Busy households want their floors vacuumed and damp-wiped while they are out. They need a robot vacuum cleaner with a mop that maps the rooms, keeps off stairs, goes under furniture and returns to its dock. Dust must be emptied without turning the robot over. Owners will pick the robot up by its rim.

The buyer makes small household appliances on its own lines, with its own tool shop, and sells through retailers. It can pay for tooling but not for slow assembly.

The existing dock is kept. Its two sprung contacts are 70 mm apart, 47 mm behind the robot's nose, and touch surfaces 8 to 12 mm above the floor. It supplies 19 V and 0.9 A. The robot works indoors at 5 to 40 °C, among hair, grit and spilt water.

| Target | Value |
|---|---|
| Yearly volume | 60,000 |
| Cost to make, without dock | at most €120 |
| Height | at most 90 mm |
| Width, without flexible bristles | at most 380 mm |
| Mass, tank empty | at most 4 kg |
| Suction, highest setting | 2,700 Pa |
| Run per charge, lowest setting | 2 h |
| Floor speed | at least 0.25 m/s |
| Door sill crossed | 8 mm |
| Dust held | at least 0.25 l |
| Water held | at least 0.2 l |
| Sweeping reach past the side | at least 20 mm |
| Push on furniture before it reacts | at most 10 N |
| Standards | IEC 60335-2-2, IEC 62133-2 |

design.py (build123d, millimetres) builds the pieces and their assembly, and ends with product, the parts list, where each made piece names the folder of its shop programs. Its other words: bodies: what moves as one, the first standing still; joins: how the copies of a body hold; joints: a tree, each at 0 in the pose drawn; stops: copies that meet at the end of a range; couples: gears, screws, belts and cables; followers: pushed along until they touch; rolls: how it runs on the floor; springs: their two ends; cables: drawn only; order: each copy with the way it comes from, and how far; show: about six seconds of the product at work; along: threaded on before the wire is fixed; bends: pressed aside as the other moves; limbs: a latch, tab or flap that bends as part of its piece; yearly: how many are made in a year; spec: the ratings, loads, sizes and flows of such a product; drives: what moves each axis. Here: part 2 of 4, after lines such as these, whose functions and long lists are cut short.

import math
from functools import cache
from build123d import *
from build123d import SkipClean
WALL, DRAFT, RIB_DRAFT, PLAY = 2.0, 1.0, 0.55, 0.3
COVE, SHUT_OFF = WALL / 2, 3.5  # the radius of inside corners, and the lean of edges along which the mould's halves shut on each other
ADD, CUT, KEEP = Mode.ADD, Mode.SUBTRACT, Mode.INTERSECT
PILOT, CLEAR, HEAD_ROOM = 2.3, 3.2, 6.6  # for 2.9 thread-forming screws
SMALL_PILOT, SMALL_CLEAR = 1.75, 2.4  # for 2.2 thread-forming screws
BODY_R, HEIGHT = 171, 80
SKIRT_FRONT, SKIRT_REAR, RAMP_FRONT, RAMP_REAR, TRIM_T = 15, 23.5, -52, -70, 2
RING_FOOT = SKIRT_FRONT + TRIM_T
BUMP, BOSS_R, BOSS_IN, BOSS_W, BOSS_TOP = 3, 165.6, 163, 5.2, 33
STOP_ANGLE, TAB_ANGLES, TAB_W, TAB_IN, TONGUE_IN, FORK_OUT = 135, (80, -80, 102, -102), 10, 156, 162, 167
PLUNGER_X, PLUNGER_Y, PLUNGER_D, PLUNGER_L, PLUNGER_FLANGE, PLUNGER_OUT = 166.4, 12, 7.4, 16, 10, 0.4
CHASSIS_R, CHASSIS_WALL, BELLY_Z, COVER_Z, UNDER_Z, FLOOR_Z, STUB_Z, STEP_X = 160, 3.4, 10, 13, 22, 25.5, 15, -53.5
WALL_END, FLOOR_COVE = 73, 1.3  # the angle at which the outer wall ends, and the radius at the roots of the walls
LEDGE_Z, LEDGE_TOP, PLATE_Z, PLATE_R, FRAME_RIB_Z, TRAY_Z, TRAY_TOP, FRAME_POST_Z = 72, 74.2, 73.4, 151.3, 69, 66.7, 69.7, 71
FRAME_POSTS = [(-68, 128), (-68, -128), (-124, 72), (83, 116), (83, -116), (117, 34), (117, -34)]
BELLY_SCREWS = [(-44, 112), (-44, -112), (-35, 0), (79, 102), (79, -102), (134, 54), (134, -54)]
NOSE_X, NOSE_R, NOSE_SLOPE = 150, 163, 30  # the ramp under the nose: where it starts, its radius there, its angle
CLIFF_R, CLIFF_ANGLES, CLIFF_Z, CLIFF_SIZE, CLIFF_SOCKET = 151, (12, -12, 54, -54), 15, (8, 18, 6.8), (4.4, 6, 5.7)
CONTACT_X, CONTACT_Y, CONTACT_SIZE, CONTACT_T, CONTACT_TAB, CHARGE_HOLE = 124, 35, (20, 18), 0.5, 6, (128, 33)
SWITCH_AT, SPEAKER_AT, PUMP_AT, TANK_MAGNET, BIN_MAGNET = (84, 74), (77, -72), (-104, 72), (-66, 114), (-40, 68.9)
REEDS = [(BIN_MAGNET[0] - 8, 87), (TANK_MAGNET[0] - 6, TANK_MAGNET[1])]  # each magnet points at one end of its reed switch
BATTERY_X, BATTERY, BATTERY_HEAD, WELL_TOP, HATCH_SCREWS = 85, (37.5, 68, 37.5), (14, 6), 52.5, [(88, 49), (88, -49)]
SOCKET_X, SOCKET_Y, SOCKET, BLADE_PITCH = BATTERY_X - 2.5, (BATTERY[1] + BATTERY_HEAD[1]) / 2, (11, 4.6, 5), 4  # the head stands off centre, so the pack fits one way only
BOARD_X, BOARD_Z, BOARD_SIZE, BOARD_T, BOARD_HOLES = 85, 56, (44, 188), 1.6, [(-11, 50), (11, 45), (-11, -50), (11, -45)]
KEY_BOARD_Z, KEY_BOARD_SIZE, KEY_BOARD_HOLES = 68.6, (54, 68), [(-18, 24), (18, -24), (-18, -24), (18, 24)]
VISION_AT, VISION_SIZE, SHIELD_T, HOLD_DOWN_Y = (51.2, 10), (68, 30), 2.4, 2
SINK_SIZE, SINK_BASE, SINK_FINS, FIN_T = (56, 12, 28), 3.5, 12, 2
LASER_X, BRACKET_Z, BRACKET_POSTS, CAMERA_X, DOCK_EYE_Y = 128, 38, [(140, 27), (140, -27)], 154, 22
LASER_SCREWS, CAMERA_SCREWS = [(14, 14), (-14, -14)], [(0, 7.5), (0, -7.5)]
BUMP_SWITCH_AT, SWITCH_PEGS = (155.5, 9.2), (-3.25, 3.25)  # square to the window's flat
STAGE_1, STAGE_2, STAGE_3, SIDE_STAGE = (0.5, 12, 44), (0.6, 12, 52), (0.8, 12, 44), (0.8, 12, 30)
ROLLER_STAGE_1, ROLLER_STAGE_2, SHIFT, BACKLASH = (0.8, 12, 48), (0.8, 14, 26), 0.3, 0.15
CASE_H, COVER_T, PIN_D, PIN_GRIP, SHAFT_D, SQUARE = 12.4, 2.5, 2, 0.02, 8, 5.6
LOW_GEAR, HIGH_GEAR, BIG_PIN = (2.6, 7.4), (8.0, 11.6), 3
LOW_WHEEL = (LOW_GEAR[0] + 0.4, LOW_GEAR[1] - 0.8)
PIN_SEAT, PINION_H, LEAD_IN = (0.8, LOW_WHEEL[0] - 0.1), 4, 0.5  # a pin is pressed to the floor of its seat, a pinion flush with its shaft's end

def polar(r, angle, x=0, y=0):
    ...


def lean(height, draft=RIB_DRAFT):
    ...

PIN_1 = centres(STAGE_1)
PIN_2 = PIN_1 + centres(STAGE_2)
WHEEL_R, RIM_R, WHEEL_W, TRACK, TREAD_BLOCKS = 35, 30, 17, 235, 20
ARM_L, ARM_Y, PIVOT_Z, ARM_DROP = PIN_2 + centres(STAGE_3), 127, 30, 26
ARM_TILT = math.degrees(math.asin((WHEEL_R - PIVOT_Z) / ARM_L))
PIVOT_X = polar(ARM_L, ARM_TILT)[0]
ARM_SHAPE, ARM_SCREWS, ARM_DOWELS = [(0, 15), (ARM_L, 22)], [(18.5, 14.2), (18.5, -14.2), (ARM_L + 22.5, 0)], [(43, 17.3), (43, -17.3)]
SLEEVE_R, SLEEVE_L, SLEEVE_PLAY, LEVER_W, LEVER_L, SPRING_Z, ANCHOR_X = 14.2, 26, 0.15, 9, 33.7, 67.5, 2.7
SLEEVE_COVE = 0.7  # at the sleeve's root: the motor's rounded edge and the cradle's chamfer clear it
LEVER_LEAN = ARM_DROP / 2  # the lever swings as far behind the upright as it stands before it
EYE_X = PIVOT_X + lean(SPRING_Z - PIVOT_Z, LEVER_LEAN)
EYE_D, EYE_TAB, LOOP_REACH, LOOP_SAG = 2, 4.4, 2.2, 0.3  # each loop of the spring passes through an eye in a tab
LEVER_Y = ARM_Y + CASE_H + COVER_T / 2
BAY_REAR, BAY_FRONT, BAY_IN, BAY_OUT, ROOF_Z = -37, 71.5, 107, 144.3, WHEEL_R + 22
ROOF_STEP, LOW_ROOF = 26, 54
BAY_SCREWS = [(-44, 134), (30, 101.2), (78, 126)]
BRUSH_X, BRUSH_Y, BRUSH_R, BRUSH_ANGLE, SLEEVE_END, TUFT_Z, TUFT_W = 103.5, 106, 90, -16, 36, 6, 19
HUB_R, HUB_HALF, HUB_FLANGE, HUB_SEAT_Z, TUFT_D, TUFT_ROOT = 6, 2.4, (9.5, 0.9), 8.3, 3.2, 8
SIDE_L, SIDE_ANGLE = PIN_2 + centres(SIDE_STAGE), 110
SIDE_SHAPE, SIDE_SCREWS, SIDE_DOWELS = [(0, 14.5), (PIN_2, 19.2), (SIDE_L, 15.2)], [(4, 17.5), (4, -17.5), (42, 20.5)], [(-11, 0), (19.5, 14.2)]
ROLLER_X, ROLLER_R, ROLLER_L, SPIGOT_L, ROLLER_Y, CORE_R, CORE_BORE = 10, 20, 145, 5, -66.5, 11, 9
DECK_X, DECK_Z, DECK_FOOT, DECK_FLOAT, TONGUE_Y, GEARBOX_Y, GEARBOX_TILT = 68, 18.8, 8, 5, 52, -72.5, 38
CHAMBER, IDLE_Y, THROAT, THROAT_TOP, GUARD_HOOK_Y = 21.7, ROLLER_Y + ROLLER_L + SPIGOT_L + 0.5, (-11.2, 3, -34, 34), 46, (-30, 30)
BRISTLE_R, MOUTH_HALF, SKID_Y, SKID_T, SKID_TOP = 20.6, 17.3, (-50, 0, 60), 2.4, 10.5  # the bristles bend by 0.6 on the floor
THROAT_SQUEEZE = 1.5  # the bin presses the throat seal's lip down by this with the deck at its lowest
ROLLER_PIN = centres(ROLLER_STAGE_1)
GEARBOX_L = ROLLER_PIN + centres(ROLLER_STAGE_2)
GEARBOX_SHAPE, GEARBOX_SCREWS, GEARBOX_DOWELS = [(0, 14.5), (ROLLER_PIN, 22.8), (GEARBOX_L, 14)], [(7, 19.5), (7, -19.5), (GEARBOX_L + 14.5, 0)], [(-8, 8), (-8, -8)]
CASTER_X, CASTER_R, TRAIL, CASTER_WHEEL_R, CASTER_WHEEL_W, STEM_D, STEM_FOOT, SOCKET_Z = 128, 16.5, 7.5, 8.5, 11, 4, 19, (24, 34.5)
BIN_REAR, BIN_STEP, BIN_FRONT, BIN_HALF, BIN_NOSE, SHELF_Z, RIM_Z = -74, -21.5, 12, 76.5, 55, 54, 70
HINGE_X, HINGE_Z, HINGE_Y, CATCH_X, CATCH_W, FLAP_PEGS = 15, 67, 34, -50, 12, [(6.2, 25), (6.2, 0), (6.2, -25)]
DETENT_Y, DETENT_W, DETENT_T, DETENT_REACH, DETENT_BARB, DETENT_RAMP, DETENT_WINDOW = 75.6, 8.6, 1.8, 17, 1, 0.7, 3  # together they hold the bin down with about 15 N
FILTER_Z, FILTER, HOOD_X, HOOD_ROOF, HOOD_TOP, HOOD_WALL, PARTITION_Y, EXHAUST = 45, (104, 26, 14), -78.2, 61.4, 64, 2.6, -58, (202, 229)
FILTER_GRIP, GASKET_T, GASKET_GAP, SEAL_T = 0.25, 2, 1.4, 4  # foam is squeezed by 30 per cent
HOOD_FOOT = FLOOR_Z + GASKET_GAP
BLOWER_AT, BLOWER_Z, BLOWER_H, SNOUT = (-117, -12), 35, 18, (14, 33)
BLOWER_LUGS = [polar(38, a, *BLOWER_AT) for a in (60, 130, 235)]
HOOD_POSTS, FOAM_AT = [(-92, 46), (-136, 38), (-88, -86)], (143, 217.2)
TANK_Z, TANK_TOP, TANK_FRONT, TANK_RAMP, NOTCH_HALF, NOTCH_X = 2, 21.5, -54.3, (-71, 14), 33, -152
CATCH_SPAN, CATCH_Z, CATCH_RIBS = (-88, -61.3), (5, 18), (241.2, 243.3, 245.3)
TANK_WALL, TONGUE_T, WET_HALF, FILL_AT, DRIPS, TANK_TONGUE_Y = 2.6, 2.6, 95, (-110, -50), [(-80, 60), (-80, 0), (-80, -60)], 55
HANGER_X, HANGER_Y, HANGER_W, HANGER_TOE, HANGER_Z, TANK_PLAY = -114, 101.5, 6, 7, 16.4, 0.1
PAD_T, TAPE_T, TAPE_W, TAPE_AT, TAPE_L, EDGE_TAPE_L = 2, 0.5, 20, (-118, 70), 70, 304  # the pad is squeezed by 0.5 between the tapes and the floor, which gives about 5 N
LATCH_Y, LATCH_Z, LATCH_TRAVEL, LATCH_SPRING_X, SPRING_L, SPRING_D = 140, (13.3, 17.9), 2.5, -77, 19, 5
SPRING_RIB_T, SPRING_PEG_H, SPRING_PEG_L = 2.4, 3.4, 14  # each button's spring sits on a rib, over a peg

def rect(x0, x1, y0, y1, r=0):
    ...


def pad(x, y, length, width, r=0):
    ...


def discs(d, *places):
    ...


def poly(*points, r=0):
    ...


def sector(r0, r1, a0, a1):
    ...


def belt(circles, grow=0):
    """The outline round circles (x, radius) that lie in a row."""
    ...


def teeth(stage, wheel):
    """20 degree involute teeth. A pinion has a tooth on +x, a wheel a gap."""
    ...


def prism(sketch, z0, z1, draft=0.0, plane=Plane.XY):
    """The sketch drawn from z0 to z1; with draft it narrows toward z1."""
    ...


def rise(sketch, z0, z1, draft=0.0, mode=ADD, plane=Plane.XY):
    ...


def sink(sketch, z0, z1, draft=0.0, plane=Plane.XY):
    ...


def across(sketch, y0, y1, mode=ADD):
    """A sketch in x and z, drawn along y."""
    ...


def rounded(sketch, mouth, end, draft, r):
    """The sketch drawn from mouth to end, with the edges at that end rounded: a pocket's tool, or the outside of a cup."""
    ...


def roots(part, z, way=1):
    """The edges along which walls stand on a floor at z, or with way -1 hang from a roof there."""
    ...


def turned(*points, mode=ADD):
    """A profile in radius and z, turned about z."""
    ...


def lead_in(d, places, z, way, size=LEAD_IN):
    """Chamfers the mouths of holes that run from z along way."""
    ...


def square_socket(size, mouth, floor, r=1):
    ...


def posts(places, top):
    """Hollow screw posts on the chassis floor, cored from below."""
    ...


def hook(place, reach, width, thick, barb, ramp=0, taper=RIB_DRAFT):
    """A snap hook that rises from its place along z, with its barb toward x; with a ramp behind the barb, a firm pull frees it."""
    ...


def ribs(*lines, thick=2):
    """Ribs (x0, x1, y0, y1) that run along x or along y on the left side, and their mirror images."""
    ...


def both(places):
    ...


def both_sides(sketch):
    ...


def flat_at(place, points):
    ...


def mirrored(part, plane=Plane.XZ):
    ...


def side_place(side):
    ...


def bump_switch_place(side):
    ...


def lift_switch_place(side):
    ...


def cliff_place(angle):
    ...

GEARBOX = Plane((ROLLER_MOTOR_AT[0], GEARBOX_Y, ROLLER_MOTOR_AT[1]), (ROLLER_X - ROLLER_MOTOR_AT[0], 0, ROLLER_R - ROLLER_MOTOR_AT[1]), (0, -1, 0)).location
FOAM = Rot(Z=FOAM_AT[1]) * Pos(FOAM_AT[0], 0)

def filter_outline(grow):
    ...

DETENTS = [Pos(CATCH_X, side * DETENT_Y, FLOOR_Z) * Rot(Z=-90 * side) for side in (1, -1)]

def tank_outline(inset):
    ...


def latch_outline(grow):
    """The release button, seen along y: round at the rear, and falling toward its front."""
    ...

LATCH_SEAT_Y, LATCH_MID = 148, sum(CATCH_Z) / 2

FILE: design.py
@cache
def make_left_tank_button():
    with BuildPart() as p:
        rise(latch_outline(0), -LATCH_Y - WALL, -BODY_R, RIB_DRAFT, plane=Plane.XZ)
        rise(discs(2 * BODY_R + 0.4), 0, TANK_TOP, mode=KEEP)
        with BuildPart(mode=Mode.PRIVATE) as ribs:
            across([pad(polar(BODY_R, angle)[0], LATCH_MID - 0.3, 2.7, 9.6, 1.3) for angle in CATCH_RIBS], LATCH_Y + 4, BODY_R)
            rise(discs(2 * BODY_R + 1.6) - discs(2 * BODY_R - 1), 0, TANK_TOP, mode=KEEP)
        add(ribs.part)
        across(latch_outline(0) + rect(CATCH_SPAN[1] - 12, STEP_X + 8, *LATCH_Z), LATCH_Y, LATCH_Y + WALL)  # latch arm
        rise(poly((STEP_X + WALL + 0.2, LATCH_Y + 1), (STEP_X + WALL + 0.2, LATCH_Y + 4.2), (STEP_X + 3, LATCH_Y + 4.2), (STEP_X + 8, LATCH_Y + 1.2), (STEP_X + 8, LATCH_Y + 1)), *LATCH_Z)
        with BuildPart(mode=Mode.PRIVATE) as room:
            rise(latch_outline(-1.7), -LATCH_Y, -BODY_R, RIB_DRAFT, plane=Plane.XZ)
            rise(discs(2 * (BODY_R - 1.7)), 0, TANK_TOP, mode=KEEP)
            across(pad(LATCH_SPRING_X, LATCH_MID, SPRING_RIB_T, 14), LATCH_SEAT_Y, BODY_R, CUT)  # spring seat
        add(room.part, mode=CUT)
        rise(pad(LATCH_SPRING_X, LATCH_MID, SPRING_RIB_T, SPRING_PEG_H, 0.8), -LATCH_SEAT_Y, SPRING_PEG_L - LATCH_SEAT_Y, RIB_DRAFT, plane=Plane.XZ)  # guides the spring
    return p.part


def make_right_tank_button():
    return mirrored(make_left_tank_button())


@cache
def make_fill_plug():
    with BuildPart() as p:
        turned((0, -2.8), (4.6, -2.8), (4.8, 2.2), (10, 2.2), (10, 0), (6.85, 0), (6.85, -2), (6.2, -4.4), (0, -4.4))
        rise(rect(8, 10.6, -3, 3, 1), 1, 2.2)
    return p.part


@cache
def make_pad():
    with BuildPart() as p:
        rise(tank_outline(0.5), 0, PAD_T)
    return p.part


# ---------------------------------------------------------------- chassis and bottom cover
def bay_outline(grow):
    """The left wheel's opening, with room for its arm."""
    return rect(BAY_REAR - grow, PIVOT_X - SLEEVE_R - 2.4 + grow, BAY_IN - grow, BAY_OUT + grow, 1 + grow) + rect(BAY_REAR - grow, BAY_FRONT + grow, ARM_Y - SLEEVE_PLAY - grow, BAY_OUT + grow, 1 + grow)


def battery_outline(grow):
    room = 1.4 + 2 * grow
    return pad(BATTERY_X, 0, BATTERY[0] + room, BATTERY[1] + room, 2 + grow) + pad(SOCKET_X, BATTERY[1] / 2, BATTERY_HEAD[0] + room, 2 * BATTERY_HEAD[1] + room, 2 + grow)


def hatch_outline(grow):
    return battery_outline(1.6 + grow) + [pad(x, y - math.copysign(7, y), 13 + 2 * grow, 27 + 2 * grow, 6) for x, y in HATCH_SCREWS]


def cups(places):
    """Sunk screw seats in the underside."""
    rise(discs(10.2, *places), BELLY_Z + WALL, STUB_Z)
    sink(discs(HEAD_ROOM, *places), BELLY_Z, STUB_Z - WALL)
    sink(discs(CLEAR, *places), BELLY_Z, STUB_Z)


TROUGH = (PIVOT_X, PIVOT_Z), 90, ARM_Y - SLEEVE_PLAY  # axis and ends of the cradle under each wheel motor
DECK_STOP_X = DECK_X - (UNDER_Z - DECK_Z - 1.5) / math.tan(math.radians(DECK_FLOAT))
SIDE_FEET = [place for side in (1, -1) for place in flat_at(side_place(side), [(x, side * y) for x, y in SIDE_SCREWS])]
BOARD_POSTS = [(BOARD_X + x, y) for x, y in BOARD_HOLES]
BUMP_SEAT_X, PLUNGER_Z = PLUNGER_X - WALL - SPRING_L, FLOOR_Z + PLUNGER_D / 2 + 0.1
FORK_Z, FORK_HALF, TANK_SEAT = SKIRT_REAR + TRIM_T + PLAY, BOSS_W / 2 + 0.15, TANK_TOP - TANK_WALL - TANK_PLAY


def cradle(side):
    """The bore for an arm's sleeve, as tapered as the sleeve, with a chamfer at its mouth."""
    rise(discs(2 * (SLEEVE_R + SLEEVE_PLAY), TROUGH[0]), -side * ARM_Y, -side * TROUGH[1], RIB_DRAFT, CUT, Plane.XZ)
    rise(discs(2 * (SLEEVE_R + SLEEVE_PLAY + SLEEVE_COVE), TROUGH[0]), -side * ARM_Y, -side * (TROUGH[2] - SLEEVE_COVE), 45, CUT, Plane.XZ)


def ring_guide(angle, reach, y0, y1, foot):
    """A rib outside the chassis wall; its ramp draws the ring back against the plungers as it is put on."""
    rib = prism(rect(CHASSIS_R - 2, reach, y0, y1), foot, BOSS_TOP, RIB_DRAFT)[0]
    ramp = poly((reach + 0.5, BOSS_TOP - 5), (reach + 0.5, BOSS_TOP), (reach - 2, BOSS_TOP))
    return Rot(Z=angle) * rib.cut(*prism(ramp, -10, 10, plane=Plane.XZ))


def under_nose(lift):
    """All that lies below the nose's ramp, raised by lift. The ramp ends above the bumper's edge: what the bumper misses is climbed."""
    z = BELLY_Z + lift
    section = poly((NOSE_R, 0), (NOSE_R + 12, 0), (NOSE_R + 12, z + lean(12, NOSE_SLOPE)), (NOSE_R, z))
    return Pos(NOSE_X - NOSE_R, 0) * Solid.revolve((Plane.XZ * section).face(), 360, Axis.Z)


def tab_bays(grow):
    return [Rot(Z=a) * rect(TAB_IN - BUMP - grow, CHASSIS_R + 2, -TAB_W / 2 - 5 - grow, TAB_W / 2 + 5 + grow) for a in TAB_ANGLES]


@cache
def make_chassis():
    axis, trough_in, trough_out = TROUGH
    bore, wall_in = SLEEVE_R + SLEEVE_PLAY, CHASSIS_R - CHASSIS_WALL
    with BuildPart() as p:
        # the floor and its walls, rounded at their roots
        rise(discs(2 * BODY_R), UNDER_Z, FLOOR_Z)
        rise(ribs((-54, 23, 99.3, 99.3), (-54, -54, 99.3, 140), (-30, -30, 82.5, 99.3), thick=2.6), FLOOR_Z, 52, RIB_DRAFT)  # bulkheads beside the wheels
        rise(both_sides(bay_outline(WALL)), FLOOR_Z, PIVOT_Z, DRAFT)
        rise([rect(HOOD_X + 0.4, BIN_STEP + 2.9, side * (BIN_HALF + 3.6), side * (BIN_HALF + 6.6)) for side in (1, -1)], FLOOR_Z, TRAY_Z, RIB_DRAFT)  # bin well
        rise(rect(BIN_STEP - 0.2, BIN_STEP + 2.4, -BIN_HALF - 4.5, BIN_HALF + 4.5), FLOOR_Z, SHELF_Z - 1, RIB_DRAFT)
        add(rounded(battery_outline(WALL + 0.2), FLOOR_Z, WELL_TOP, DRAFT, COVE))  # battery well
        rise(battery_outline(WALL + 0.2), UNDER_Z, COVER_Z, DRAFT)
        fillet(roots(p.part, FLOOR_Z) + roots(p.part, UNDER_Z, -1), FLOOR_COVE)
        rise(discs(2 * CHASSIS_R) + both_sides(bay_outline(WALL + 0.3)), 0, HEIGHT, mode=KEEP)
        rise(sector(wall_in, CHASSIS_R, WALL_END, 360 - WALL_END), FLOOR_Z, LEDGE_Z, RIB_DRAFT)
        fillet(roots(p.part, FLOOR_Z).sort_by(SortBy.LENGTH)[-1], FLOOR_COVE)
        sink(sector(wall_in - 1, BODY_R, *EXHAUST), BLOWER_Z + 2, LEDGE_Z, -RIB_DRAFT)
        rise(ribs((-54, -54, 138, 147), thick=2.6), FLOOR_Z, 52, RIB_DRAFT)  # ties the bulkheads to the outer wall
        # the bumper rests on two stops in a V, and its tongue in a fork keeps it from turning
        add([ring_guide(side * STOP_ANGLE, BOSS_IN + lean(FORK_Z - RING_FOOT), -1.4, 1.4, FORK_Z) for side in (1, -1)])
        add([ring_guide(180, FORK_OUT, side * FORK_HALF, side * (FORK_HALF + 3), FORK_Z) for side in (1, -1)])
        sink(poly((-FORK_HALF - 1.2, BOSS_TOP), (FORK_HALF + 1.2, BOSS_TOP), (0, BOSS_TOP - 8)), -BODY_R, -CHASSIS_R - 0.4, plane=Plane.YZ)
        rise([Rot(Z=a) * rect(wall_in - 6.5, wall_in + 1, -1, 1) for a in (80, 100, 122, 146, -80, -100, -122)], FLOOR_Z, 62, RIB_DRAFT)  # gussets
        # wheel bays and motor cradles
        for side in (1, -1):
            rise(rect(axis[0] - bore - WALL, axis[0] + bore + WALL, side * (ARM_Y - SLEEVE_L), side * trough_out), FLOOR_Z, PIVOT_Z, DRAFT)
            across(discs(2 * (bore + WALL), axis) & rect(0, 99, 0, UNDER_Z), side * (ARM_Y - SLEEVE_L), side * trough_out)
            cradle(side)
            sink(rect(axis[0] - bore, axis[0] + bore, side * trough_in, side * (ARM_Y - SLEEVE_L)), UNDER_Z, FLOOR_Z)
        sink(both_sides(bay_outline(0)), UNDER_Z, PIVOT_Z, -DRAFT)
        rise(both_sides(rect(PIVOT_X + 1.8, PIVOT_X + 4.2, LEVER_Y + COVER_T / 2 + SLEEVE_PLAY, BAY_OUT + 1.1)), UNDER_Z, PIVOT_Z, RIB_DRAFT)  # thrust rib at the arm's pivot
        # opening of the brush deck, guides of the bin
        sink([rect(BIN_STEP + 3, DECK_STOP_X, GEARBOX_Y - 0.5, IDLE_Y + 4), rect(-9, 62.5, -trough_in, -28), pad(ROLLER_X, IDLE_Y + 4, 24, 17)], UNDER_Z - FLOOR_COVE, FLOOR_Z + FLOOR_COVE)
        rise([pad(x, side * (BIN_HALF + 1.2), 1.6, 6.6) for x in (-66, -34) for side in (1, -1)], FLOOR_Z, FLOOR_Z + 14, DRAFT)
        rise(both_sides(rect(BIN_STEP - 0.8, BIN_STEP + 1, 44, 46)), FLOOR_Z, SHELF_Z - 1.5, DRAFT)  # hold the bin against the filter seal
        add([hook(place, DETENT_REACH, DETENT_W, DETENT_T, DETENT_BARB, DETENT_RAMP, SHUT_OFF) for place in DETENTS])
        sink(both_sides(pad(CATCH_X, DETENT_Y - DETENT_WINDOW / 2, DETENT_W, DETENT_WINDOW)), UNDER_Z, FLOOR_Z)
        # the tank runs under two skids, and its roof rides up on the toes of two hangers
        rise(both_sides(rect(-140, TANK_FRONT + 20, TANK_TONGUE_Y - 1, TANK_TONGUE_Y + 1)), UNDER_Z, TANK_TOP + TANK_PLAY)
        tip = HANGER_X - HANGER_TOE
        hanger = poly((HANGER_X + 3.4, UNDER_Z), (HANGER_X, UNDER_Z), (HANGER_X, TANK_SEAT), (tip + 3.5, TANK_SEAT), (tip, HANGER_Z + 1), (tip, HANGER_Z), (HANGER_X + 3.2, HANGER_Z))
        for outline in both_sides(pad(HANGER_X, HANGER_Y, 30, HANGER_W)):
            add(prism(hanger, -BODY_R, BODY_R, plane=Plane.XZ)[0] & prism(outline, UNDER_Z, HANGER_Z, DRAFT)[0])
        # battery well, caster socket
        add(rounded(battery_outline(0.2), COVER_Z, WELL_TOP - WALL, RIB_DRAFT, 0.8), mode=CUT)
        sink(pad(SOCKET_X, SOCKET_Y, SOCKET[0] + 0.2, SOCKET[1] + 0.2), WELL_TOP - WALL, WELL_TOP)
        sink(pad(SOCKET_X, SOCKET_Y, SOCKET[0] + 2.2, SOCKET[1] + 2.2, 1.1), WELL_TOP - WALL - 0.8, WELL_TOP - WALL + 0.8)
        rise(discs(16, (CASTER_X, 0)), FLOOR_Z, SOCKET_Z[0] + WALL, DRAFT)
        rise(discs(9, (CASTER_X, 0)), SOCKET_Z[0], SOCKET_Z[1], DRAFT)
        sink(discs(11.6, (CASTER_X, 0)), UNDER_Z, SOCKET_Z[0], DRAFT)
        sink(discs(STEM_D + 0.15, (CASTER_X, 0)), UNDER_Z, SOCKET_Z[1])
        # screw posts above the floor, stubs below it
        for places, top in ((FRAME_POSTS, FRAME_POST_Z), (BOARD_POSTS, BOARD_Z), (HOOD_POSTS, HOOD_ROOF), (BRACKET_POSTS, BRACKET_Z), (BLOWER_LUGS, BLOWER_Z), (both(BAY_SCREWS), PIVOT_Z)):
            posts(places, top)
        rise(discs(6.4, *BELLY_SCREWS, *HATCH_SCREWS, *SIDE_FEET), UNDER_Z, STUB_Z, DRAFT)
        sink(discs(PILOT, *BELLY_SCREWS, *HATCH_SCREWS, *SIDE_FEET), STUB_Z, FLOOR_Z)
        # seats of springs, switches, vision board, foam, speaker and pump
        for side in (1, -1):
            lane = lambda x0, x1, width: rect(x0, x1, side * PLUNGER_Y - width / 2, side * PLUNGER_Y + width / 2)
            shoulder = PLUNGER_X - PLUNGER_L + WALL + PLUNGER_OUT
            rise(lane(BUMP_SEAT_X - 1.8, CHASSIS_R - 1.5, PLUNGER_FLANGE + 3.8) - [lane(BUMP_SEAT_X - 0.03, shoulder, PLUNGER_FLANGE + 0.4), lane(shoulder, CHASSIS_R, PLUNGER_D + 0.3)], FLOOR_Z, FLOOR_Z + PLUNGER_D, RIB_DRAFT)
            rise(discs(1.9, *flat_at(bump_switch_place(side), [(x, -1.6) for x in SWITCH_PEGS])), FLOOR_Z, FLOOR_Z + 3)
            card = lambda x0, x1, y0, y1: Pos(*VISION_AT) * rect(x0, x1, side * (VISION_SIZE[0] / 2 + y0), side * (VISION_SIZE[0] / 2 + y1))
            rise(card(-2.1, BOARD_T + 2.1, -2, 2.2) - card(-0.1, BOARD_T + 0.1, -3, 0.15), FLOOR_Z, FLOOR_Z + 16, RIB_DRAFT)
        rise([FOAM * pad(x, y, 1.4, 14) for x in (-4.7, 4.7) for y in (-22, 22)], FLOOR_Z, FLOOR_Z + 8, DRAFT)
        rise(pad(SNOUT_X, PARTITION_Y, SNOUT[1] - SNOUT[0] + 4.8, WALL), FLOOR_Z, BLOWER_Z - 7, DRAFT)  # squeezes the outlet collar
        rise(discs(23.4, SPEAKER_AT) - discs(20.1, SPEAKER_AT), FLOOR_Z, FLOOR_Z + 3)
        rise(discs(23.6, PUMP_AT) - discs(20.1, PUMP_AT), FLOOR_Z, FLOOR_Z + 12, RIB_DRAFT)
        rise([pad(x, y + dy, 10, 1.2) for x, y in REEDS for dy in (-2.2, 2.2)], FLOOR_Z, FLOOR_Z + 2.5)
        sink(pad(*SWITCH_AT, 16, 23, 1), FLOOR_Z, UNDER_Z + WALL)  # panel thickness for the main switch's clips
        sink([discs(17, SPEAKER_AT), discs(8, PUMP_AT), discs(9, CHARGE_HOLE), discs(12.4, *both([(BRUSH_X, BRUSH_Y)])), pad(*SWITCH_AT, 12.8, 19.1)], UNDER_Z, FLOOR_Z)
        sink([cliff_place(a) * pad(0, 0, CLIFF_SOCKET[0] + 2, CLIFF_SOCKET[1] + 2, 1) for a in CLIFF_ANGLES], UNDER_Z, FLOOR_Z)  # the cliff sensors are plugged from above
    return p.part

@cache
def make_bottom_cover():
    inside = COVER_Z
    outline = lambda inset: discs(2 * (CHASSIS_R - inset)) & rect(STEP_X + inset, BODY_R, -BODY_R, BODY_R)
    brushes = both([(BRUSH_X, BRUSH_Y)])
    with BuildPart() as p:
        rise(outline(0), BELLY_Z, inside)
        chamfer(p.edges().group_by(Axis.Z)[0], 1.2)
        rise(outline(0) - outline(WALL), inside, UNDER_Z, DRAFT)
        room = prism(outline(0), inside, UNDER_Z, DRAFT)[0]
        add([room & filling for filling in (under_nose(inside - BELLY_Z), *prism(tab_bays(1.8), inside, RING_FOOT + 0.2 + WALL, DRAFT))])
        add(under_nose(0), mode=CUT)
        sink(tab_bays(0), BELLY_Z, RING_FOOT + 0.2, DRAFT)
        sink(both_sides(bay_outline(WALL + 0.3) & rect(0, 99, BAY_OUT - 9, BODY_R)), UNDER_Z, STUB_Z + 3, DRAFT)
        for side in (1, -1):
            sink(pad(STEP_X, side * TANK_TONGUE_Y, 8, 20.6), UNDER_Z, TANK_SEAT, DRAFT)
            rise([rect(STEP_X + 1, STEP_X + 21, side * TANK_TONGUE_Y + dy - 0.7, side * TANK_TONGUE_Y + dy + 0.7) for dy in (-6, 6)], inside, TANK_SEAT, DRAFT)
            across(poly((STEP_X - 1, TANK_SEAT - 1.5), (STEP_X + 4, TANK_SEAT), (STEP_X - 1, TANK_SEAT)), side * TANK_TONGUE_Y - 10, side * TANK_TONGUE_Y + 10, CUT)  # leads the tongue in
            rise([rect(STEP_X + 1, STEP_X + 21, side * TANK_TONGUE_Y + dy - 0.7, side * TANK_TONGUE_Y + dy + 0.7) for dy in (-11, 11)], inside, UNDER_Z, RIB_DRAFT)
            sink(rect(STEP_X - 1, STEP_X + 3, side * (LATCH_Y - LATCH_TRAVEL - 0.6), side * (LATCH_Y + WALL + 0.4)), UNDER_Z, inside, RIB_DRAFT)
            rise([pad(DECK_X, side * TONGUE_Y + dy, 10.4, 2.4) - pad(DECK_X, side * TONGUE_Y + dy, 6.2, 3) for dy in (-7.6, 7.6)], inside, UNDER_Z, RIB_DRAFT)  # pivots of the deck
            rise([pad(DECK_X, side * TONGUE_Y + dy, 7, 2) for dy in (-7.6, 7.6)], inside, DECK_Z - 3.05, DRAFT)
            rise(pad(44, side * TONGUE_Y, 1.6, 10), inside, DECK_Z - 1.5, DRAFT)  # the deck rests here
        seats = lambda grow: [cliff_place(a) * pad(0, 0, CLIFF_SIZE[0] + grow, CLIFF_SIZE[1] + grow) for a in CLIFF_ANGLES]
        add([seat - under_nose(1) for seat in prism(seats(2.8), inside, CLIFF_Z + 4, RIB_DRAFT)])
        sink(seats(0.2), CLIFF_Z, UNDER_Z, -RIB_DRAFT)
        rise(discs(2 * CASTER_R + 6, (CASTER_X, 0)), inside, UNDER_Z, DRAFT)
        sink(discs(2 * CASTER_R + 2, (CASTER_X, 0)), UNDER_Z, BELLY_Z, -RIB_DRAFT)
        rise(ribs((-26, -26, 0, 102), (STEP_X + 2, 36, 102, 102), (114, 114, 46, 96), (96, 135, 80, 80)), inside, UNDER_Z - 0.3, DRAFT)
        cups(BELLY_SCREWS)
        wheel = rect(BAY_REAR + 3, 40.5, BAY_IN, BAY_OUT, 2) + rect(0, 60, ARM_Y - 1, BAY_OUT, 2)
        deck = rect(BIN_STEP + 2, 42.4, GEARBOX_Y - 1, IDLE_Y + 13, 2) + rect(-10, 56, GEARBOX_Y - 18, GEARBOX_Y + 6, 2)
        sink([*both_sides(wheel), deck, hatch_outline(0.25), discs(13.6, *brushes), pad(*SWITCH_AT, 16, 22, 2)], BELLY_Z, inside)
        sink(pad(hatch_outline(0).bounding_box().max.X, 0, 2, 8, 0.9), BELLY_Z, inside)  # room for the vestige of the hatch's gate
        sink([pad(SPEAKER_AT[0], SPEAKER_AT[1] + dy, 18, 2.4, 1.1) for dy in (-8, -4, 0, 4, 8)], BELLY_Z, inside)  # sound slots
        sink([cliff_place(a) * pad(0, 0, CLIFF_SIZE[0] - 2.4, CLIFF_SIZE[1] - 3, 1.5) for a in CLIFF_ANGLES], CLIFF_Z, BELLY_Z, -DRAFT)
        sink([pad(CONTACT_X + way * (CONTACT_SIZE[0] / 2 + 0.75), side * CONTACT_Y, 1.1, CONTACT_TAB + 0.3) for way in (1, -1) for side in (1, -1)], BELLY_Z, inside)
    return p.part


@cache
def make_battery_hatch():
    with BuildPart() as p:
        rise(hatch_outline(0), BELLY_Z, BELLY_Z + WALL)
        cups(HATCH_SCREWS)
        rise([pad(BATTERY_X, y, 30, 1.2) for y in (-22, 0, 22)], BELLY_Z + WALL, WELL_TOP - WALL - BATTERY[2] - 0.1)
    return p.part


def contact_strip(folded):
    """A charging plate; its two tabs pass up through the bottom cover and are folded over it."""
    t, (length, width) = CONTACT_T, CONTACT_SIZE
    r, leg = length / 2 + 0.5, COVER_Z - BELLY_Z + t
    with BuildPart() as p:
        rise(pad(0, 0, length - 1, width, 1), -t, 0)
        with BuildSketch(mode=Mode.PRIVATE) as s:
            tab = [(r + t, leg - t), (r + 2.9, leg - t), (r + 2.9, leg), (r, leg)] if folded else [(r + t, leg + 2.1), (r, leg + 2.1)]
            add(poly((0, 0), (0, -t), (r + t, -t), *tab, (r, 0)))
            for corner, radius in [((r, 0), t), ((r + t, -t), 2 * t)] + ([((r + t, leg - t), t), ((r, leg), 2 * t)] if folded else []):
                fillet(s.vertices().sort_by_distance((*corner, 0))[0], radius)
        across([s.sketch, s.sketch.mirror(Plane.YZ)], -CONTACT_TAB / 2, CONTACT_TAB / 2)
    return p.part


@cache
def make_charging_plate():
    return contact_strip(True)


@cache
def make_optics_bracket():
    top = BRACKET_Z + WALL
    with BuildPart() as p:
        rise(rect(LASER_X - 20, CHASSIS_R - 3, -26.9, 26.9, 4) + rect(CAMERA_X - 10, CHASSIS_R - 0.5, -17, 17, 1) + discs(10, *BRACKET_POSTS), BRACKET_Z, top)
        rise(both_sides(rect(BUMP_SEAT_X + 1, CHASSIS_R - 3, PLUNGER_Y - 0.8, PLUNGER_Y + 0.8)), BRACKET_Z, PLUNGER_Z + PLUNGER_D / 2 + 0.2, RIB_DRAFT)  # keep the plungers down
        rise([pad(CAMERA_X - 2, y, 8.4, 8.4) - pad(CAMERA_X - 2, y, 6.1, 6.1) for y in (DOCK_EYE_Y, -DOCK_EYE_Y)], top, top + 2.5)
        sink([discs(CLEAR, *BRACKET_POSTS), discs(2.3, *((LASER_X + x, y) for x, y in LASER_SCREWS), *((CAMERA_X + x, y) for x, y in CAMERA_SCREWS))], BRACKET_Z, top)
    return p.part


@cache
def make_heat_sink():
    width, deep, length = SINK_SIZE
    with BuildPart() as p:
        with BuildSketch():
            Rectangle(SINK_BASE, width, align=(Align.MAX, Align.CENTER))
            with GridLocations(0, (width - FIN_T) / (SINK_FINS - 1), 1, SINK_FINS):
                Rectangle(deep, FIN_T, align=(Align.MAX, Align.CENTER))
        extrude(amount=length)
    return p.part


def board_blank(size, holes, d):
    with BuildPart() as p:
        rise(pad(0, 0, *size, 2) - discs(d, *holes), 0, BOARD_T)
    return p.part


@cache
def make_main_board():
    return board_blank(BOARD_SIZE, BOARD_HOLES, 3.2)


@cache
def make_key_board():
    return board_blank(KEY_BOARD_SIZE, KEY_BOARD_HOLES, 2.7)


# ---------------------------------------------------------------- air and water
HOOD_SIDE, HOOD_LEAD_X, HOOD_LEAD_Z, SNOUT_X = 58, -85, FLOOR_Z + GASKET_T + 1.55, BLOWER_AT[0] + sum(SNOUT) / 2
GRILLE = [pad(y, FILTER_Z + z, 23, 9) for y in (-37.5, -12.5, 12.5, 37.5) for z in (-5.5, 5.5)]


def hood_outline(inset):
    edge = CHASSIS_R - CHASSIS_WALL - 0.4 - inset
    return discs(2 * edge) & poly((HOOD_X - inset, HOOD_SIDE - inset), (-170, HOOD_SIDE - inset), (-170, -150), (-126 - inset, -150), (HOOD_X - inset, -100 + inset))


def hood_outlet():
    return prism(sector(CHASSIS_R - 12, CHASSIS_R + 2, EXHAUST[0] + 1.5, EXHAUST[1] - 1), HOOD_FOOT, HOOD_ROOF, SHUT_OFF)[0]


def hood_arch():  # closes round the blower's lead, which lies on the gasket
    return discs(3.1, (HOOD_LEAD_X, HOOD_LEAD_Z)) + poly((HOOD_LEAD_X - 1.7, HOOD_FOOT), (HOOD_LEAD_X + 1.7, HOOD_FOOT), (HOOD_LEAD_X + 1.55, HOOD_LEAD_Z), (HOOD_LEAD_X - 1.55, HOOD_LEAD_Z))


@cache
def make_fan_hood():
    foot, roof = HOOD_FOOT, HOOD_ROOF
    with BuildPart() as room:
        rise(hood_outline(HOOD_WALL), foot, roof, RIB_DRAFT)
        sink(pad(-120, PARTITION_Y, 100, 2.2), roof, foot, RIB_DRAFT)
        fillet([edge for edge in room.edges() if edge.center().Z > foot + 1], HOOD_WALL / 2)
        rise(pad(SNOUT_X, PARTITION_Y, SNOUT[1] - SNOUT[0] + 5.8, 6), foot, BLOWER_Z + BLOWER_H + 2.6, RIB_DRAFT)
        add(hood_outlet())
    with BuildPart() as p:
        add(rounded(hood_outline(0), foot, HOOD_TOP, RIB_DRAFT, HOOD_WALL))
        add(room.part, mode=CUT)
        rise(filter_outline(3), HOOD_X, HOOD_X - 1.2, plane=Plane.YZ)  # flat seat of the seal
        sink(GRILLE, HOOD_X, HOOD_X - HOOD_WALL - 1, DRAFT, plane=Plane.YZ)
        across(hood_arch(), HOOD_SIDE - 4, HOOD_SIDE + 1, CUT)
        sink(discs(CLEAR, *HOOD_POSTS), roof, HOOD_TOP)
    return p.part


@cache
def make_hood_gasket():
    partition = rect(-CHASSIS_R, SNOUT_X - (SNOUT[1] - SNOUT[0]) / 2 - 2.4, PARTITION_Y - 1.6, PARTITION_Y + 1.6)
    with BuildPart() as p:
        rise(hood_outline(FLOOR_COVE - 0.4) - (hood_outline(3.2) - partition), FLOOR_Z, FLOOR_Z + GASKET_T)  # lies on the flat floor, inside the cove of the outer wall
    return p.part


@cache
def make_filter_seal():
    with BuildPart() as p:
        rise(filter_outline(2.5) - filter_outline(-2), 0, SEAL_T)
    return p.part


@cache
def make_outlet_collar():  # fills the partition's slot down to the gasket
    half, foot = (SNOUT[1] - SNOUT[0]) / 2 + 3.8, HOOD_FOOT - BLOWER_Z - BLOWER_H / 2
    with BuildPart() as p:
        rise(rect(-half, half, foot, BLOWER_H / 2 + 3.6) - pad(0, 0, SNOUT[1] - SNOUT[0], BLOWER_H), -SEAL_T / 2, SEAL_T / 2)
    return p.part


@cache
def make_exhaust_foam():
    with BuildPart() as p:
        rise(pad(0, 0, 63, HOOD_ROOF - FLOOR_Z, 1), -4, 4)
    return p.part


@cache
def make_air_port():
    """Takes the pump's nozzle; its lip seals on the tank round the air inlet."""
    with BuildPart() as p:
        turned((1.3, FLOOR_Z + 3), (1.3, UNDER_Z + 0.8), (2.9, TANK_TOP - 0.5), (3.7, TANK_TOP - 0.5), (4.25, UNDER_Z + 0.2), (4.25, FLOOR_Z), (6.5, FLOOR_Z), (6.5, FLOOR_Z + 3))
    return p.part


# ---------------------------------------------------------------- gears and gear cases, all greased
def pinion(stage, shaft):
    with BuildPart() as p:
        rise(teeth(stage, False), 0, PINION_H)
        sink(discs(shaft - PIN_GRIP), 0, PINION_H)
        lead_in(shaft - PIN_GRIP, [(0, 0)], 0, 1, 0.3)
    return p.part


def webbed_wheel(stage, z0, z1, hub):
    """A toothed rim on a web."""
    rim = stage[0] * (stage[2] / 2 - 1.55) - 1.5
    rise(teeth(stage, True), z0, z1)
    if rim - hub / 2 > 1.5:
        for face, way in ((z0, 1), (z1, -1)):
            sink(discs(2 * rim) - discs(hub), face, face + way * (z1 - z0 - 1.8) / 2, 2)


def cluster(driven, driving, wheel_low):
    """A wheel and a pinion in one, which turn on a steel pin. Only the middle of the flat underside runs on the pin's seat; the gates lie round it."""
    with BuildPart() as p:
        webbed_wheel(driven, *(LOW_WHEEL if wheel_low else HIGH_GEAR), 10 if not wheel_low else 8.8)
        rise(teeth(driving, False), *((LOW_GEAR[1] - 1.7, CASE_H - 0.5) if wheel_low else (LOW_WHEEL[0], HIGH_GEAR[0] + 0.9)))
        rise(discs(4.6), LOW_WHEEL[0], CASE_H - 0.1)
        sink(discs(PIN_D + 0.15), 0, CASE_H)
        lead_in(PIN_D + 0.15, [(0, 0)], LOW_WHEEL[0], 1, 0.4)
    return p.part


def output_gear(stage, collar, shoulder, end, journal, pilot):
    """The last wheel with its hollow shaft, which ends in a square."""
    with BuildPart() as p:
        webbed_wheel(stage, *LOW_GEAR, 10)
        rise(discs(9.8), LOW_GEAR[0], collar, 2)
        rise(discs(SHAFT_D), collar, shoulder, RIB_DRAFT)
        if collar == BEARING_Z[1]:
            rise(discs(SHAFT_D + 0.06), collar, collar - 2.8)  # press seat of the 688 bearing
        rise(pad(0, 0, SQUARE, SQUARE, 1), shoulder, end, RIB_DRAFT)
        if journal:
            rise(discs(9.8), LOW_GEAR[1], CASE_H - PLAY, 2)  # thrust shoulder under the cover
            rise(discs(SHAFT_D - 0.1), CASE_H - PLAY, CASE_H + COVER_T, RIB_DRAFT)
        sink(discs(4.6), CASE_H + COVER_T if journal else LOW_GEAR[1], shoulder + 1.6, RIB_DRAFT)
        sink(discs(pilot + 0.1), end, shoulder + 1.6, 0.7)
    return p.part


@cache
def make_motor_pinion():
    return pinion(STAGE_1, 2)


@cache
def make_roller_pinion():
    return pinion(ROLLER_STAGE_1, 2.3)


@cache
def make_first_gear():
    return cluster(STAGE_1, STAGE_2, True)


@cache
def make_second_gear():
    return cluster(STAGE_2, STAGE_3, False)


@cache
def make_roller_gear():
    return cluster(ROLLER_STAGE_1, ROLLER_STAGE_2, False)


BEARING_Z, WHEEL_WEB = (-3.5, 1.5), (-15.5, -13.3)  # along the output shaft, from the case's floor


@cache
def make_axle_gear():
    return output_gear(STAGE_3, BEARING_Z[1], BEARING_Z[0] + 0.1, WHEEL_WEB[1] + 0.1, True, PILOT)


@cache
def make_spindle_gear():
    return output_gear(SIDE_STAGE, WALL + 0.05, STUB_Z - 1.3 - FLOOR_Z, HUB_SEAT_Z - FLOOR_Z, False, SMALL_PILOT)


@cache
def make_roller_drive_gear():
    return output_gear(ROLLER_STAGE_2, BEARING_Z[1], GEARBOX_Y - ROLLER_Y + 0.2, GEARBOX_Y - ROLLER_Y - 4.2, False, PILOT)


def case_shell(shape, screws, boss, hole, pins, dowels):
    seats = [(x, 0) for x in pins]
    rise(belt(shape), 0, CASE_H, 0.7)
    add(rounded(belt(shape, -WALL), CASE_H, WALL, 0.7, COVE), mode=CUT)
    rise([discs(boss, *screws), discs(4.4, *dowels)], 0, CASE_H, 0.7)
    sink(discs(hole, *screws), CASE_H, 0, 0.7)
    rise(discs(PIN_D, *dowels), CASE_H, CASE_H + COVER_T - 0.1)
    rise(discs(4.6, *seats), WALL, PIN_SEAT[1])
    sink(discs(PIN_D - PIN_GRIP, *seats), *PIN_SEAT)
    lead_in(PIN_D - PIN_GRIP, seats, PIN_SEAT[1], -1, 0.3)


def cover_holes(d, places, z=-COVER_T / 2):
    """Holes for pins, dowels or a journal, with a lead-in on both faces: a cover serves the left and the right."""
    sink(discs(d + 0.1, *places), z, z + COVER_T)
    lead_in(d + 0.1, places, z, 1)
    lead_in(d + 0.1, places, z + COVER_T, -1)


def bearing_boss(x):
    """Seat of a 688 ball bearing, which is bedded in epoxy against the shoulder."""
    rise(discs(20, (x, 0)), 0, BEARING_Z[0] - WALL, DRAFT)
    sink(discs(16.1, (x, 0)), BEARING_Z[0] + 2.9, BEARING_Z[0])
    sink(discs(16.1, (x, 0)), BEARING_Z[0] + 2.9, WALL, -4)
    sink(discs(13.4, (x, 0)), 0, BEARING_Z[0] - WALL)


def motor_face(boss, pitch, screw):
    return [discs(boss + 0.1), discs(screw + 0.3, (0, pitch / 2), (0, -pitch / 2))]


WHEEL_MOTOR, SIDE_MOTOR, ROLLER_MOTOR = (24.4, 30.8, 6.5, 17, 3), (24.4, 18, 6.5, 17, 3), (27.7, 38, 10, 16, 2.5)  # 370, 320 and 385 cans: diameter, length, boss, screw pitch, thread


@cache
def make_wheel_arm():
    with BuildPart() as p:
        case_shell(ARM_SHAPE, ARM_SCREWS, 5, SMALL_PILOT + 0.1, (PIN_1, PIN_2), ARM_DOWELS)
        rise(discs(2 * SLEEVE_R) - discs(WHEEL_MOTOR[0] + 0.2), 0, -SLEEVE_L, RIB_DRAFT)  # the motor's sleeve is the arm's pivot
        bearing_boss(ARM_L)
        fillet(roots(p.part, 0, -1), SLEEVE_COVE)
        sink(motor_face(*WHEEL_MOTOR[2:]), 0, WALL)
    return p.part


@cache
def make_arm_cover():
    upright, half, eye, ahead = Rot(Z=-ARM_TILT), LEVER_W / 2, SPRING_Z - PIVOT_Z, PIVOT_X - EYE_X
    stem = [(x - lean(y, LEVER_LEAN), y) for x, y in ((-half, 0), (half, 0), (half, LEVER_L), (-0.5, LEVER_L), (-0.5, eye), (-half, eye))]
    lever = [poly(*stem), pad(ahead, eye, LEVER_W, EYE_TAB, 1)]
    with BuildPart() as p:
        rise(belt(ARM_SHAPE) + discs(5.6, *ARM_SCREWS) + [upright * outline for outline in lever], -COVER_T / 2, COVER_T / 2)
        sink([discs(SMALL_CLEAR, *ARM_SCREWS), upright * discs(EYE_D, (ahead + half - LOOP_REACH - LOOP_SAG, eye))], -COVER_T, COVER_T)
        cover_holes(PIN_D, [(PIN_1, 0), (PIN_2, 0), *ARM_DOWELS])
        cover_holes(SHAFT_D, [(ARM_L, 0)])
    return p.part


@cache
def make_wheel_rim():
    inner, outer = TRACK / 2 - WHEEL_W / 2 - ARM_Y, TRACK / 2 + WHEEL_W / 2 - ARM_Y
    with BuildPart() as p:
        turned((0, WHEEL_WEB[0]), (RIM_R - 2.1, WHEEL_WEB[0]), (RIM_R - 2, inner), (RIM_R - 0.05, inner), (RIM_R, WHEEL_WEB[0]), (RIM_R + 1, WHEEL_WEB[0]), (RIM_R + 1, WHEEL_WEB[1]), (RIM_R, WHEEL_WEB[1]), (RIM_R - 0.15, outer), (RIM_R - 1.9, outer), (RIM_R - 2.1, WHEEL_WEB[1]), (0, WHEEL_WEB[1]))
        rise(discs(10.6), WHEEL_WEB[1], BEARING_Z[0], DRAFT)
        fillet(roots(p.part, WHEEL_WEB[1]) + roots(p.part, WHEEL_WEB[0], -1), 0.9)
        rise([Rot(Z=a) * rect(4, RIM_R - 1.5, -0.7, 0.7) for a in range(0, 360, 60)], WHEEL_WEB[1], BEARING_Z[0] - 3.5, DRAFT)
        square_socket(SQUARE + 0.15, BEARING_Z[0], WHEEL_WEB[1])
        sink(discs(CLEAR), *WHEEL_WEB)
    return p.part


@cache
def make_tyre():
    middle = TRACK / 2 - ARM_Y
    with BuildPart() as p:
        for way in (1, -1):
            grooves = [Rot(Z=(k + (way > 0) / 2 + 0.25) * 360 / TREAD_BLOCKS) * poly((WHEEL_R - 2, -1.3), (WHEEL_R + 1, -2), (WHEEL_R + 1, 2), (WHEEL_R - 2, 1.3)) for k in range(TREAD_BLOCKS)]
            rise(discs(2 * WHEEL_R) - grooves, middle, middle + way * WHEEL_W / 2, DRAFT)
        sink(discs(2 * RIM_R - 1), middle - WHEEL_W, middle + WHEEL_W)
        add(make_wheel_rim(), mode=CUT)
    return p.part


LEVER_STOP_X = PIVOT_X - LEVER_W / 2 - lean(LOW_ROOF + WALL - PIVOT_Z, LEVER_LEAN)


@cache
def make_left_wheel_housing():
    axis, _, trough_out = TROUGH
    bore, arch = SLEEVE_R + SLEEVE_PLAY, WHEEL_R + 1.3
    wall_y = trough_out - COVE  # the inner wall, with its draft and its cove, stands clear of the arm

    def vault(grow):
        with BuildPart() as v:
            rise(rect(-arch - 0.7 - grow, arch + 0.7 + grow, BAY_IN - grow, ARM_Y + 1 + grow), PIVOT_Z, WHEEL_R + arch + grow * 0.8, DRAFT)
            fillet(v.edges().filter_by(Axis.Y).group_by(Axis.Z)[-1], WHEEL_R - 3 + grow)
            fillet([edge for face in v.faces().sort_by(SortBy.AREA)[-2:] for edge in face.edges() if edge.center().Z > PIVOT_Z + 1], COVE + grow)
            for front, roof in ((ROOF_STEP, ROOF_Z), (BAY_FRONT, LOW_ROOF)):  # the lift switch lies on the lower roof
                add(rounded(rect(-28 - grow, front + grow, wall_y - grow, BAY_OUT + grow, 1.5 + grow), PIVOT_Z, roof + grow, RIB_DRAFT, COVE + grow))
        return v.part

    with BuildPart() as p:
        add(vault(WALL))
        across(discs(2 * (bore + WALL), axis) & rect(0, 99, PIVOT_Z, 99), ARM_Y - SLEEVE_L, wall_y - 1)
        for corner in ((PIVOT_X, wall_y - WALL, PIVOT_Z + bore + WALL), (0, ARM_Y + 1 + WALL, ROOF_Z + WALL)):  # roots of the sleeve's cap and of the arch
            fillet(p.edges().sort_by_distance(corner)[0], COVE)
        rise(bay_outline(WALL) + [discs(9, place) for place in BAY_SCREWS] + [rect(BAY_SCREWS[0][0], BAY_REAR, BAY_SCREWS[0][1] - 4.5, BAY_SCREWS[0][1] + 4.5), rect(BAY_SCREWS[1][0], PIVOT_X, ARM_Y - SLEEVE_L, BAY_IN), rect(PIVOT_X, BAY_SCREWS[2][0], BAY_SCREWS[2][1] - 8, BAY_SCREWS[2][1] + 4.5)], PIVOT_Z, PIVOT_Z + WALL)
        add(vault(0), mode=CUT)
        cradle(1)
        sink(discs(CLEAR, *BAY_SCREWS), PIVOT_Z, PIVOT_Z + WALL)
        sink(rect(LEVER_STOP_X, EYE_X + LEVER_W / 2 + 0.6, LEVER_Y - 1.7, LEVER_Y + 1.7), LOW_ROOF, LOW_ROOF + WALL)
        rise(rect(ANCHOR_X - 9.5, ANCHOR_X - 2.8, LEVER_Y - 1.5, LEVER_Y + 1.5), ROOF_Z + WALL, SPRING_Z + EYE_TAB / 2, RIB_DRAFT)  # spring post
        across(rect(ANCHOR_X - 5, ANCHOR_X + LOOP_REACH, SPRING_Z - EYE_TAB / 2, SPRING_Z + EYE_TAB / 2) - discs(EYE_D, (ANCHOR_X - LOOP_SAG, SPRING_Z)), LEVER_Y - COVER_T / 2, LEVER_Y + COVER_T / 2)
        rise(discs(1.9, *flat_at(lift_switch_place(1), [(x, -1.6) for x in SWITCH_PEGS])), LOW_ROOF + WALL, LOW_ROOF + WALL + 3)
    return p.part


def make_right_wheel_housing():
    return mirrored(make_left_wheel_housing())


@cache
def make_left_side_case():
    with BuildPart() as p:
        case_shell(SIDE_SHAPE, SIDE_SCREWS, 6.8, CLEAR + 0.2, (PIN_1, PIN_2), SIDE_DOWELS)
        rise(discs(12, (SIDE_L, 0)), 0, STUB_Z - 1 - FLOOR_Z, DRAFT)
        sink(discs(SHAFT_D + 0.2, (SIDE_L, 0)), WALL, STUB_Z - 1 - FLOOR_Z, RIB_DRAFT)
    return p.part


def make_right_side_case():
    return mirrored(make_left_side_case())


@cache
def make_side_cover():
    with BuildPart() as p:
        rise(belt(SIDE_SHAPE) + discs(6.8, *SIDE_SCREWS), -COVER_T / 2, COVER_T / 2)
        sink([discs(CLEAR, *SIDE_SCREWS), *motor_face(*SIDE_MOTOR[2:])], -COVER_T, COVER_T)
        cover_holes(PIN_D, [(PIN_1, 0), (PIN_2, 0), *SIDE_DOWELS])
    return p.part


@cache
def make_brush_hub():
    top, low, high, (rim, half) = STUB_Z - 1.3, TUFT_Z - HUB_HALF, TUFT_Z + HUB_HALF, HUB_FLANGE
    with BuildPart() as p:
        turned((3, low), (HUB_R, low), (HUB_R, high), (5.2, high), (5, top), (0, top), (0, HUB_SEAT_Z - WALL), (2.9, HUB_SEAT_Z - WALL))
        rise(discs(2 * rim) - discs(HUB_R) - discs(1.8, *(polar(rim - 1.9, a) for a in range(30, 360, 60))), TUFT_Z - half, TUFT_Z + half)  # its holes key the soft arms
        square_socket(SQUARE + 0.15, top, HUB_SEAT_Z)
        sink(discs(SMALL_CLEAR), 0, top)
    return p.part


def tuft_roots(end=SLEEVE_END):
    return [Rot(Z=a) * root for a in (0, 120, 240) for root in prism(discs(TUFT_D, (0, TUFT_Z)), SLEEVE_END - TUFT_ROOT, end, plane=Plane.YZ)]


@cache
def make_brush_arms():
    """Soft, so that they fold back at a wall; moulded over the hub and the tufts."""
    neck = SLEEVE_END - TUFT_ROOT - WALL
    with BuildPart() as p:
        rise(discs(2 * (HUB_FLANGE[0] + 1.8)) - discs(2 * HUB_R), TUFT_Z - HUB_HALF, TUFT_Z + HUB_HALF)
        for angle in (0, 120, 240):
            rise(Rot(Z=angle) * poly((10, -2.9), (neck + 1, -1.9), (neck + 1, 1.9), (10, 2.9)), TUFT_Z - 1.3, TUFT_Z + 1.3)
            rise(discs(2 * HUB_HALF, (0, TUFT_Z)), neck, SLEEVE_END, plane=Plane.YZ.rotated((0, 0, angle)))
        add([make_brush_hub(), *tuft_roots()], mode=CUT)
    return p.part


@cache
def make_roller_case():
    with BuildPart() as p:
        case_shell(GEARBOX_SHAPE, GEARBOX_SCREWS, 5.6, SMALL_CLEAR + 0.3, (ROLLER_PIN,), GEARBOX_DOWELS)
        bearing_boss(GEARBOX_L)
        sink(motor_face(*ROLLER_MOTOR[2:]), 0, WALL)
    return p.part


@cache
def make_roller_case_cover():
    with BuildPart() as p:
        rise(belt(GEARBOX_SHAPE) + discs(5.6, *GEARBOX_SCREWS), CASE_H, CASE_H + COVER_T)
        sink(discs(SMALL_CLEAR, *GEARBOX_SCREWS), CASE_H, CASE_H + COVER_T)
        cover_holes(PIN_D, [(ROLLER_PIN, 0), *GEARBOX_DOWELS], CASE_H)
    return p.part


# ---------------------------------------------------------------- brush deck and roller
GEARBOX_HOLES = [((GEARBOX * Pos(*place)).position.X, (GEARBOX * Pos(*place)).position.Z) for place in GEARBOX_SCREWS]
HOOD_HALF, BLOCK_R, BLOCK_T, PAD_DEEP = CHAMBER + WALL, 7, 4, 5.6
GUARD_HOOKS = [Pos(ROLLER_X + way * (HOOD_HALF + 1.3), y, DECK_FOOT) * Rot(Z=90 + 90 * way) for way in (1, -1) for y in GUARD_HOOK_Y]
GUARD_HOOK_W, GUARD_WINDOW = 10.8, 1.9
GUARD_REACH, GUARD_BARB, GUARD_RAMP, GUARD_NOSE = DECK_Z + 1.55 - DECK_FOOT, 1.0, 1.2, ROLLER_X + HOOD_HALF + 2.8
SKID_TIP = GUARD_NOSE + SKID_TOP - DECK_FOOT + WALL


def tunnel(half, y0, y1, z0, top, corner=0):
    with BuildPart() as p:
        rise(rect(ROLLER_X - half, ROLLER_X + half, y0, y1), z0, top, DRAFT)
        fillet(p.edges().filter_by(Axis.Y).group_by(Axis.Z)[-1], half - 1.2)
        if corner:
            ends = p.faces().sort_by(Axis.Y)
            fillet([edge for end in (ends[0], ends[-1]) for edge in end.edges() if edge.center().Z > z0 + 1], corner)
    return p.part

@cache
def make_brush_deck():
    rear, front, seat_end = ROLLER_X - HOOD_HALF, ROLLER_X + HOOD_HALF, IDLE_Y + BLOCK_T + 4.8
    x0, x1, y0, y1 = THROAT
    rear_pad, top_pad, front_pad = (rect(x - 2.4, x + 2.4, GEARBOX_Y + 1, GEARBOX_Y + PAD_DEEP) for x, _ in sorted(GEARBOX_HOLES))  # behind the gearbox screws
    with BuildPart() as p:
        # end plate that carries the gearbox
        across(poly((rear + 0.3, DECK_FOOT), (49.8, DECK_FOOT), (52.8, DECK_FOOT + 3), (53, DECK_Z), (52.7, 29), (36, 29), (27.2, 38), (26.9, 59), (20.5, 59), (rear + 0.5, 30), (rear, DECK_Z)), GEARBOX_Y, GEARBOX_Y + 4.2)
        sink(poly((GEARBOX_Y + 4, DECK_FOOT), (GEARBOX_Y + 4.2, DECK_Z), (GEARBOX_Y + 3.7, 60), (GEARBOX_Y + 5, 60), (GEARBOX_Y + 5, DECK_FOOT)), -30, 60, plane=Plane.YZ)
        add([tunnel(HOOD_HALF, GEARBOX_Y + 2, IDLE_Y + WALL, DECK_Z, ROLLER_R + HOOD_HALF), tunnel(BLOCK_R + 0.3 + WALL, IDLE_Y, seat_end + WALL, DECK_Z, ROLLER_R + BLOCK_R + 0.1 + WALL)])
        rise([rect(rear, front, GEARBOX_Y + 2, IDLE_Y + WALL), rect(ROLLER_X - BLOCK_R - 0.3 - WALL, ROLLER_X + BLOCK_R + 0.3 + WALL, IDLE_Y, seat_end + WALL)], DECK_Z, DECK_FOOT, DRAFT)
        rise(rect(x0 - 2.2, x1 + 2.2, y0 - 2.2, y1 + 2.2, 4), DECK_Z + 2, THROAT_TOP, RIB_DRAFT)
        for side in (1, -1):  # tongues with the pivot trunnions
            y = side * TONGUE_Y
            rise(rect(front - 1, DECK_X, y - 6, y + 6), DECK_Z - 1.5, DECK_Z + 1.5)
            rise([rect(front - 1.5, DECK_STOP_X - 2, y + dy - 0.8, y + dy + 0.8) for dy in (-4, 4)], DECK_Z + 1.5, DECK_Z + 7, DRAFT)
            across(discs(6, (DECK_X, DECK_Z)), y - 9, y + 9)
            sink([pad(DECK_X, y + dy, 2.2, 7) for dy in (-4.3, 4.3)], DECK_Z - 3, DECK_Z + 1, RIB_DRAFT)
        rise([pad(ROLLER_X + way * HOOD_HALF, y, 2.1, 10) for way in (1, -1) for y in GUARD_HOOK_Y], DECK_Z - 1, DECK_Z + 1.5)  # ledges for the guard's latches
        rise(top_pad, 34, 58.6, RIB_DRAFT)
        rise(front_pad, DECK_Z, 28.6, RIB_DRAFT)
        add([tunnel(CHAMBER, GEARBOX_Y + 3.6, IDLE_Y, DECK_FOOT, ROLLER_R + CHAMBER, COVE) - prism(rear_pad, 40, DECK_FOOT, RIB_DRAFT), tunnel(BLOCK_R + 0.4, IDLE_Y - 2, seat_end, DECK_FOOT, ROLLER_R + BLOCK_R + 0.1, COVE)], mode=CUT)
        sink(rect(x0 - 0.2, x1 + 0.2, y0 - 0.2, y1 + 0.2, 2), ROLLER_R + 2, THROAT_TOP, RIB_DRAFT)
        across([discs(20.2, (ROLLER_X, ROLLER_R)), discs(SMALL_PILOT, *GEARBOX_HOLES)], GEARBOX_Y, GEARBOX_Y + PAD_DEEP, CUT)
    return p.part


@cache
def make_throat_seal():
    x0, x1, y0, y1 = THROAT
    ring = lambda grow, z: Pos(Z=z) * rect(x0 - grow, x1 + grow, y0 - grow, y1 + grow, 2 + grow)
    foot = ROLLER_R + HOOD_HALF + 0.1
    with BuildPart() as p:
        loft([ring(2.9, foot), ring(2.9, THROAT_TOP), ring(7, SHELF_Z + THROAT_SQUEEZE)], ruled=True)
        loft([ring(1.55, foot), ring(1.55, THROAT_TOP), ring(6.2, SHELF_Z + THROAT_SQUEEZE)], ruled=True, mode=CUT)
    return p.part


@cache
def make_roller_guard():
    under, end = DECK_FOOT - WALL, IDLE_Y + BLOCK_T
    with BuildPart() as p:
        rise(rect(ROLLER_X - HOOD_HALF - 3.6, ROLLER_X + HOOD_HALF + 3.6, GEARBOX_Y + 0.2, end + 7, 2), under, DECK_FOOT)
        chamfer(p.edges().group_by(Axis.Z)[0], 0.8)
        sink(rect(ROLLER_X - MOUTH_HALF, ROLLER_X + MOUTH_HALF, ROLLER_Y - 0.5, IDLE_Y - 2, 2), under, DECK_FOOT)
        rise(rect(ROLLER_X - BLOCK_R, ROLLER_X + BLOCK_R, end + 0.1, end + 1.7), DECK_FOOT, DECK_FOOT + 5, DRAFT)  # keeps the roller on its square
        rise([pad(ROLLER_X + way * (CHAMBER - 0.8), y, 1.2, 8, 0.55) for way in (1, -1) for y in (ROLLER_Y + 2, IDLE_Y - 4.2)], DECK_FOOT, DECK_FOOT + 1.5)
        add([hook(place, GUARD_REACH, GUARD_HOOK_W, 1.5, GUARD_BARB, GUARD_RAMP, SHUT_OFF) for place in GUARD_HOOKS])
        for y in SKID_Y:  # skids that lift the deck over a sill
            across(poly((GUARD_NOSE, under), (SKID_TIP, SKID_TOP), (SKID_TIP, SKID_TOP + 0.5), (GUARD_NOSE, SKID_TOP + 0.5)), y - SKID_T / 2, y + SKID_T / 2)
        sink([pad(ROLLER_X + way * (HOOD_HALF + 1.3 - GUARD_WINDOW / 2), y, GUARD_WINDOW, GUARD_HOOK_W) for way in (1, -1) for y in GUARD_HOOK_Y], under, DECK_FOOT)
    return p.part
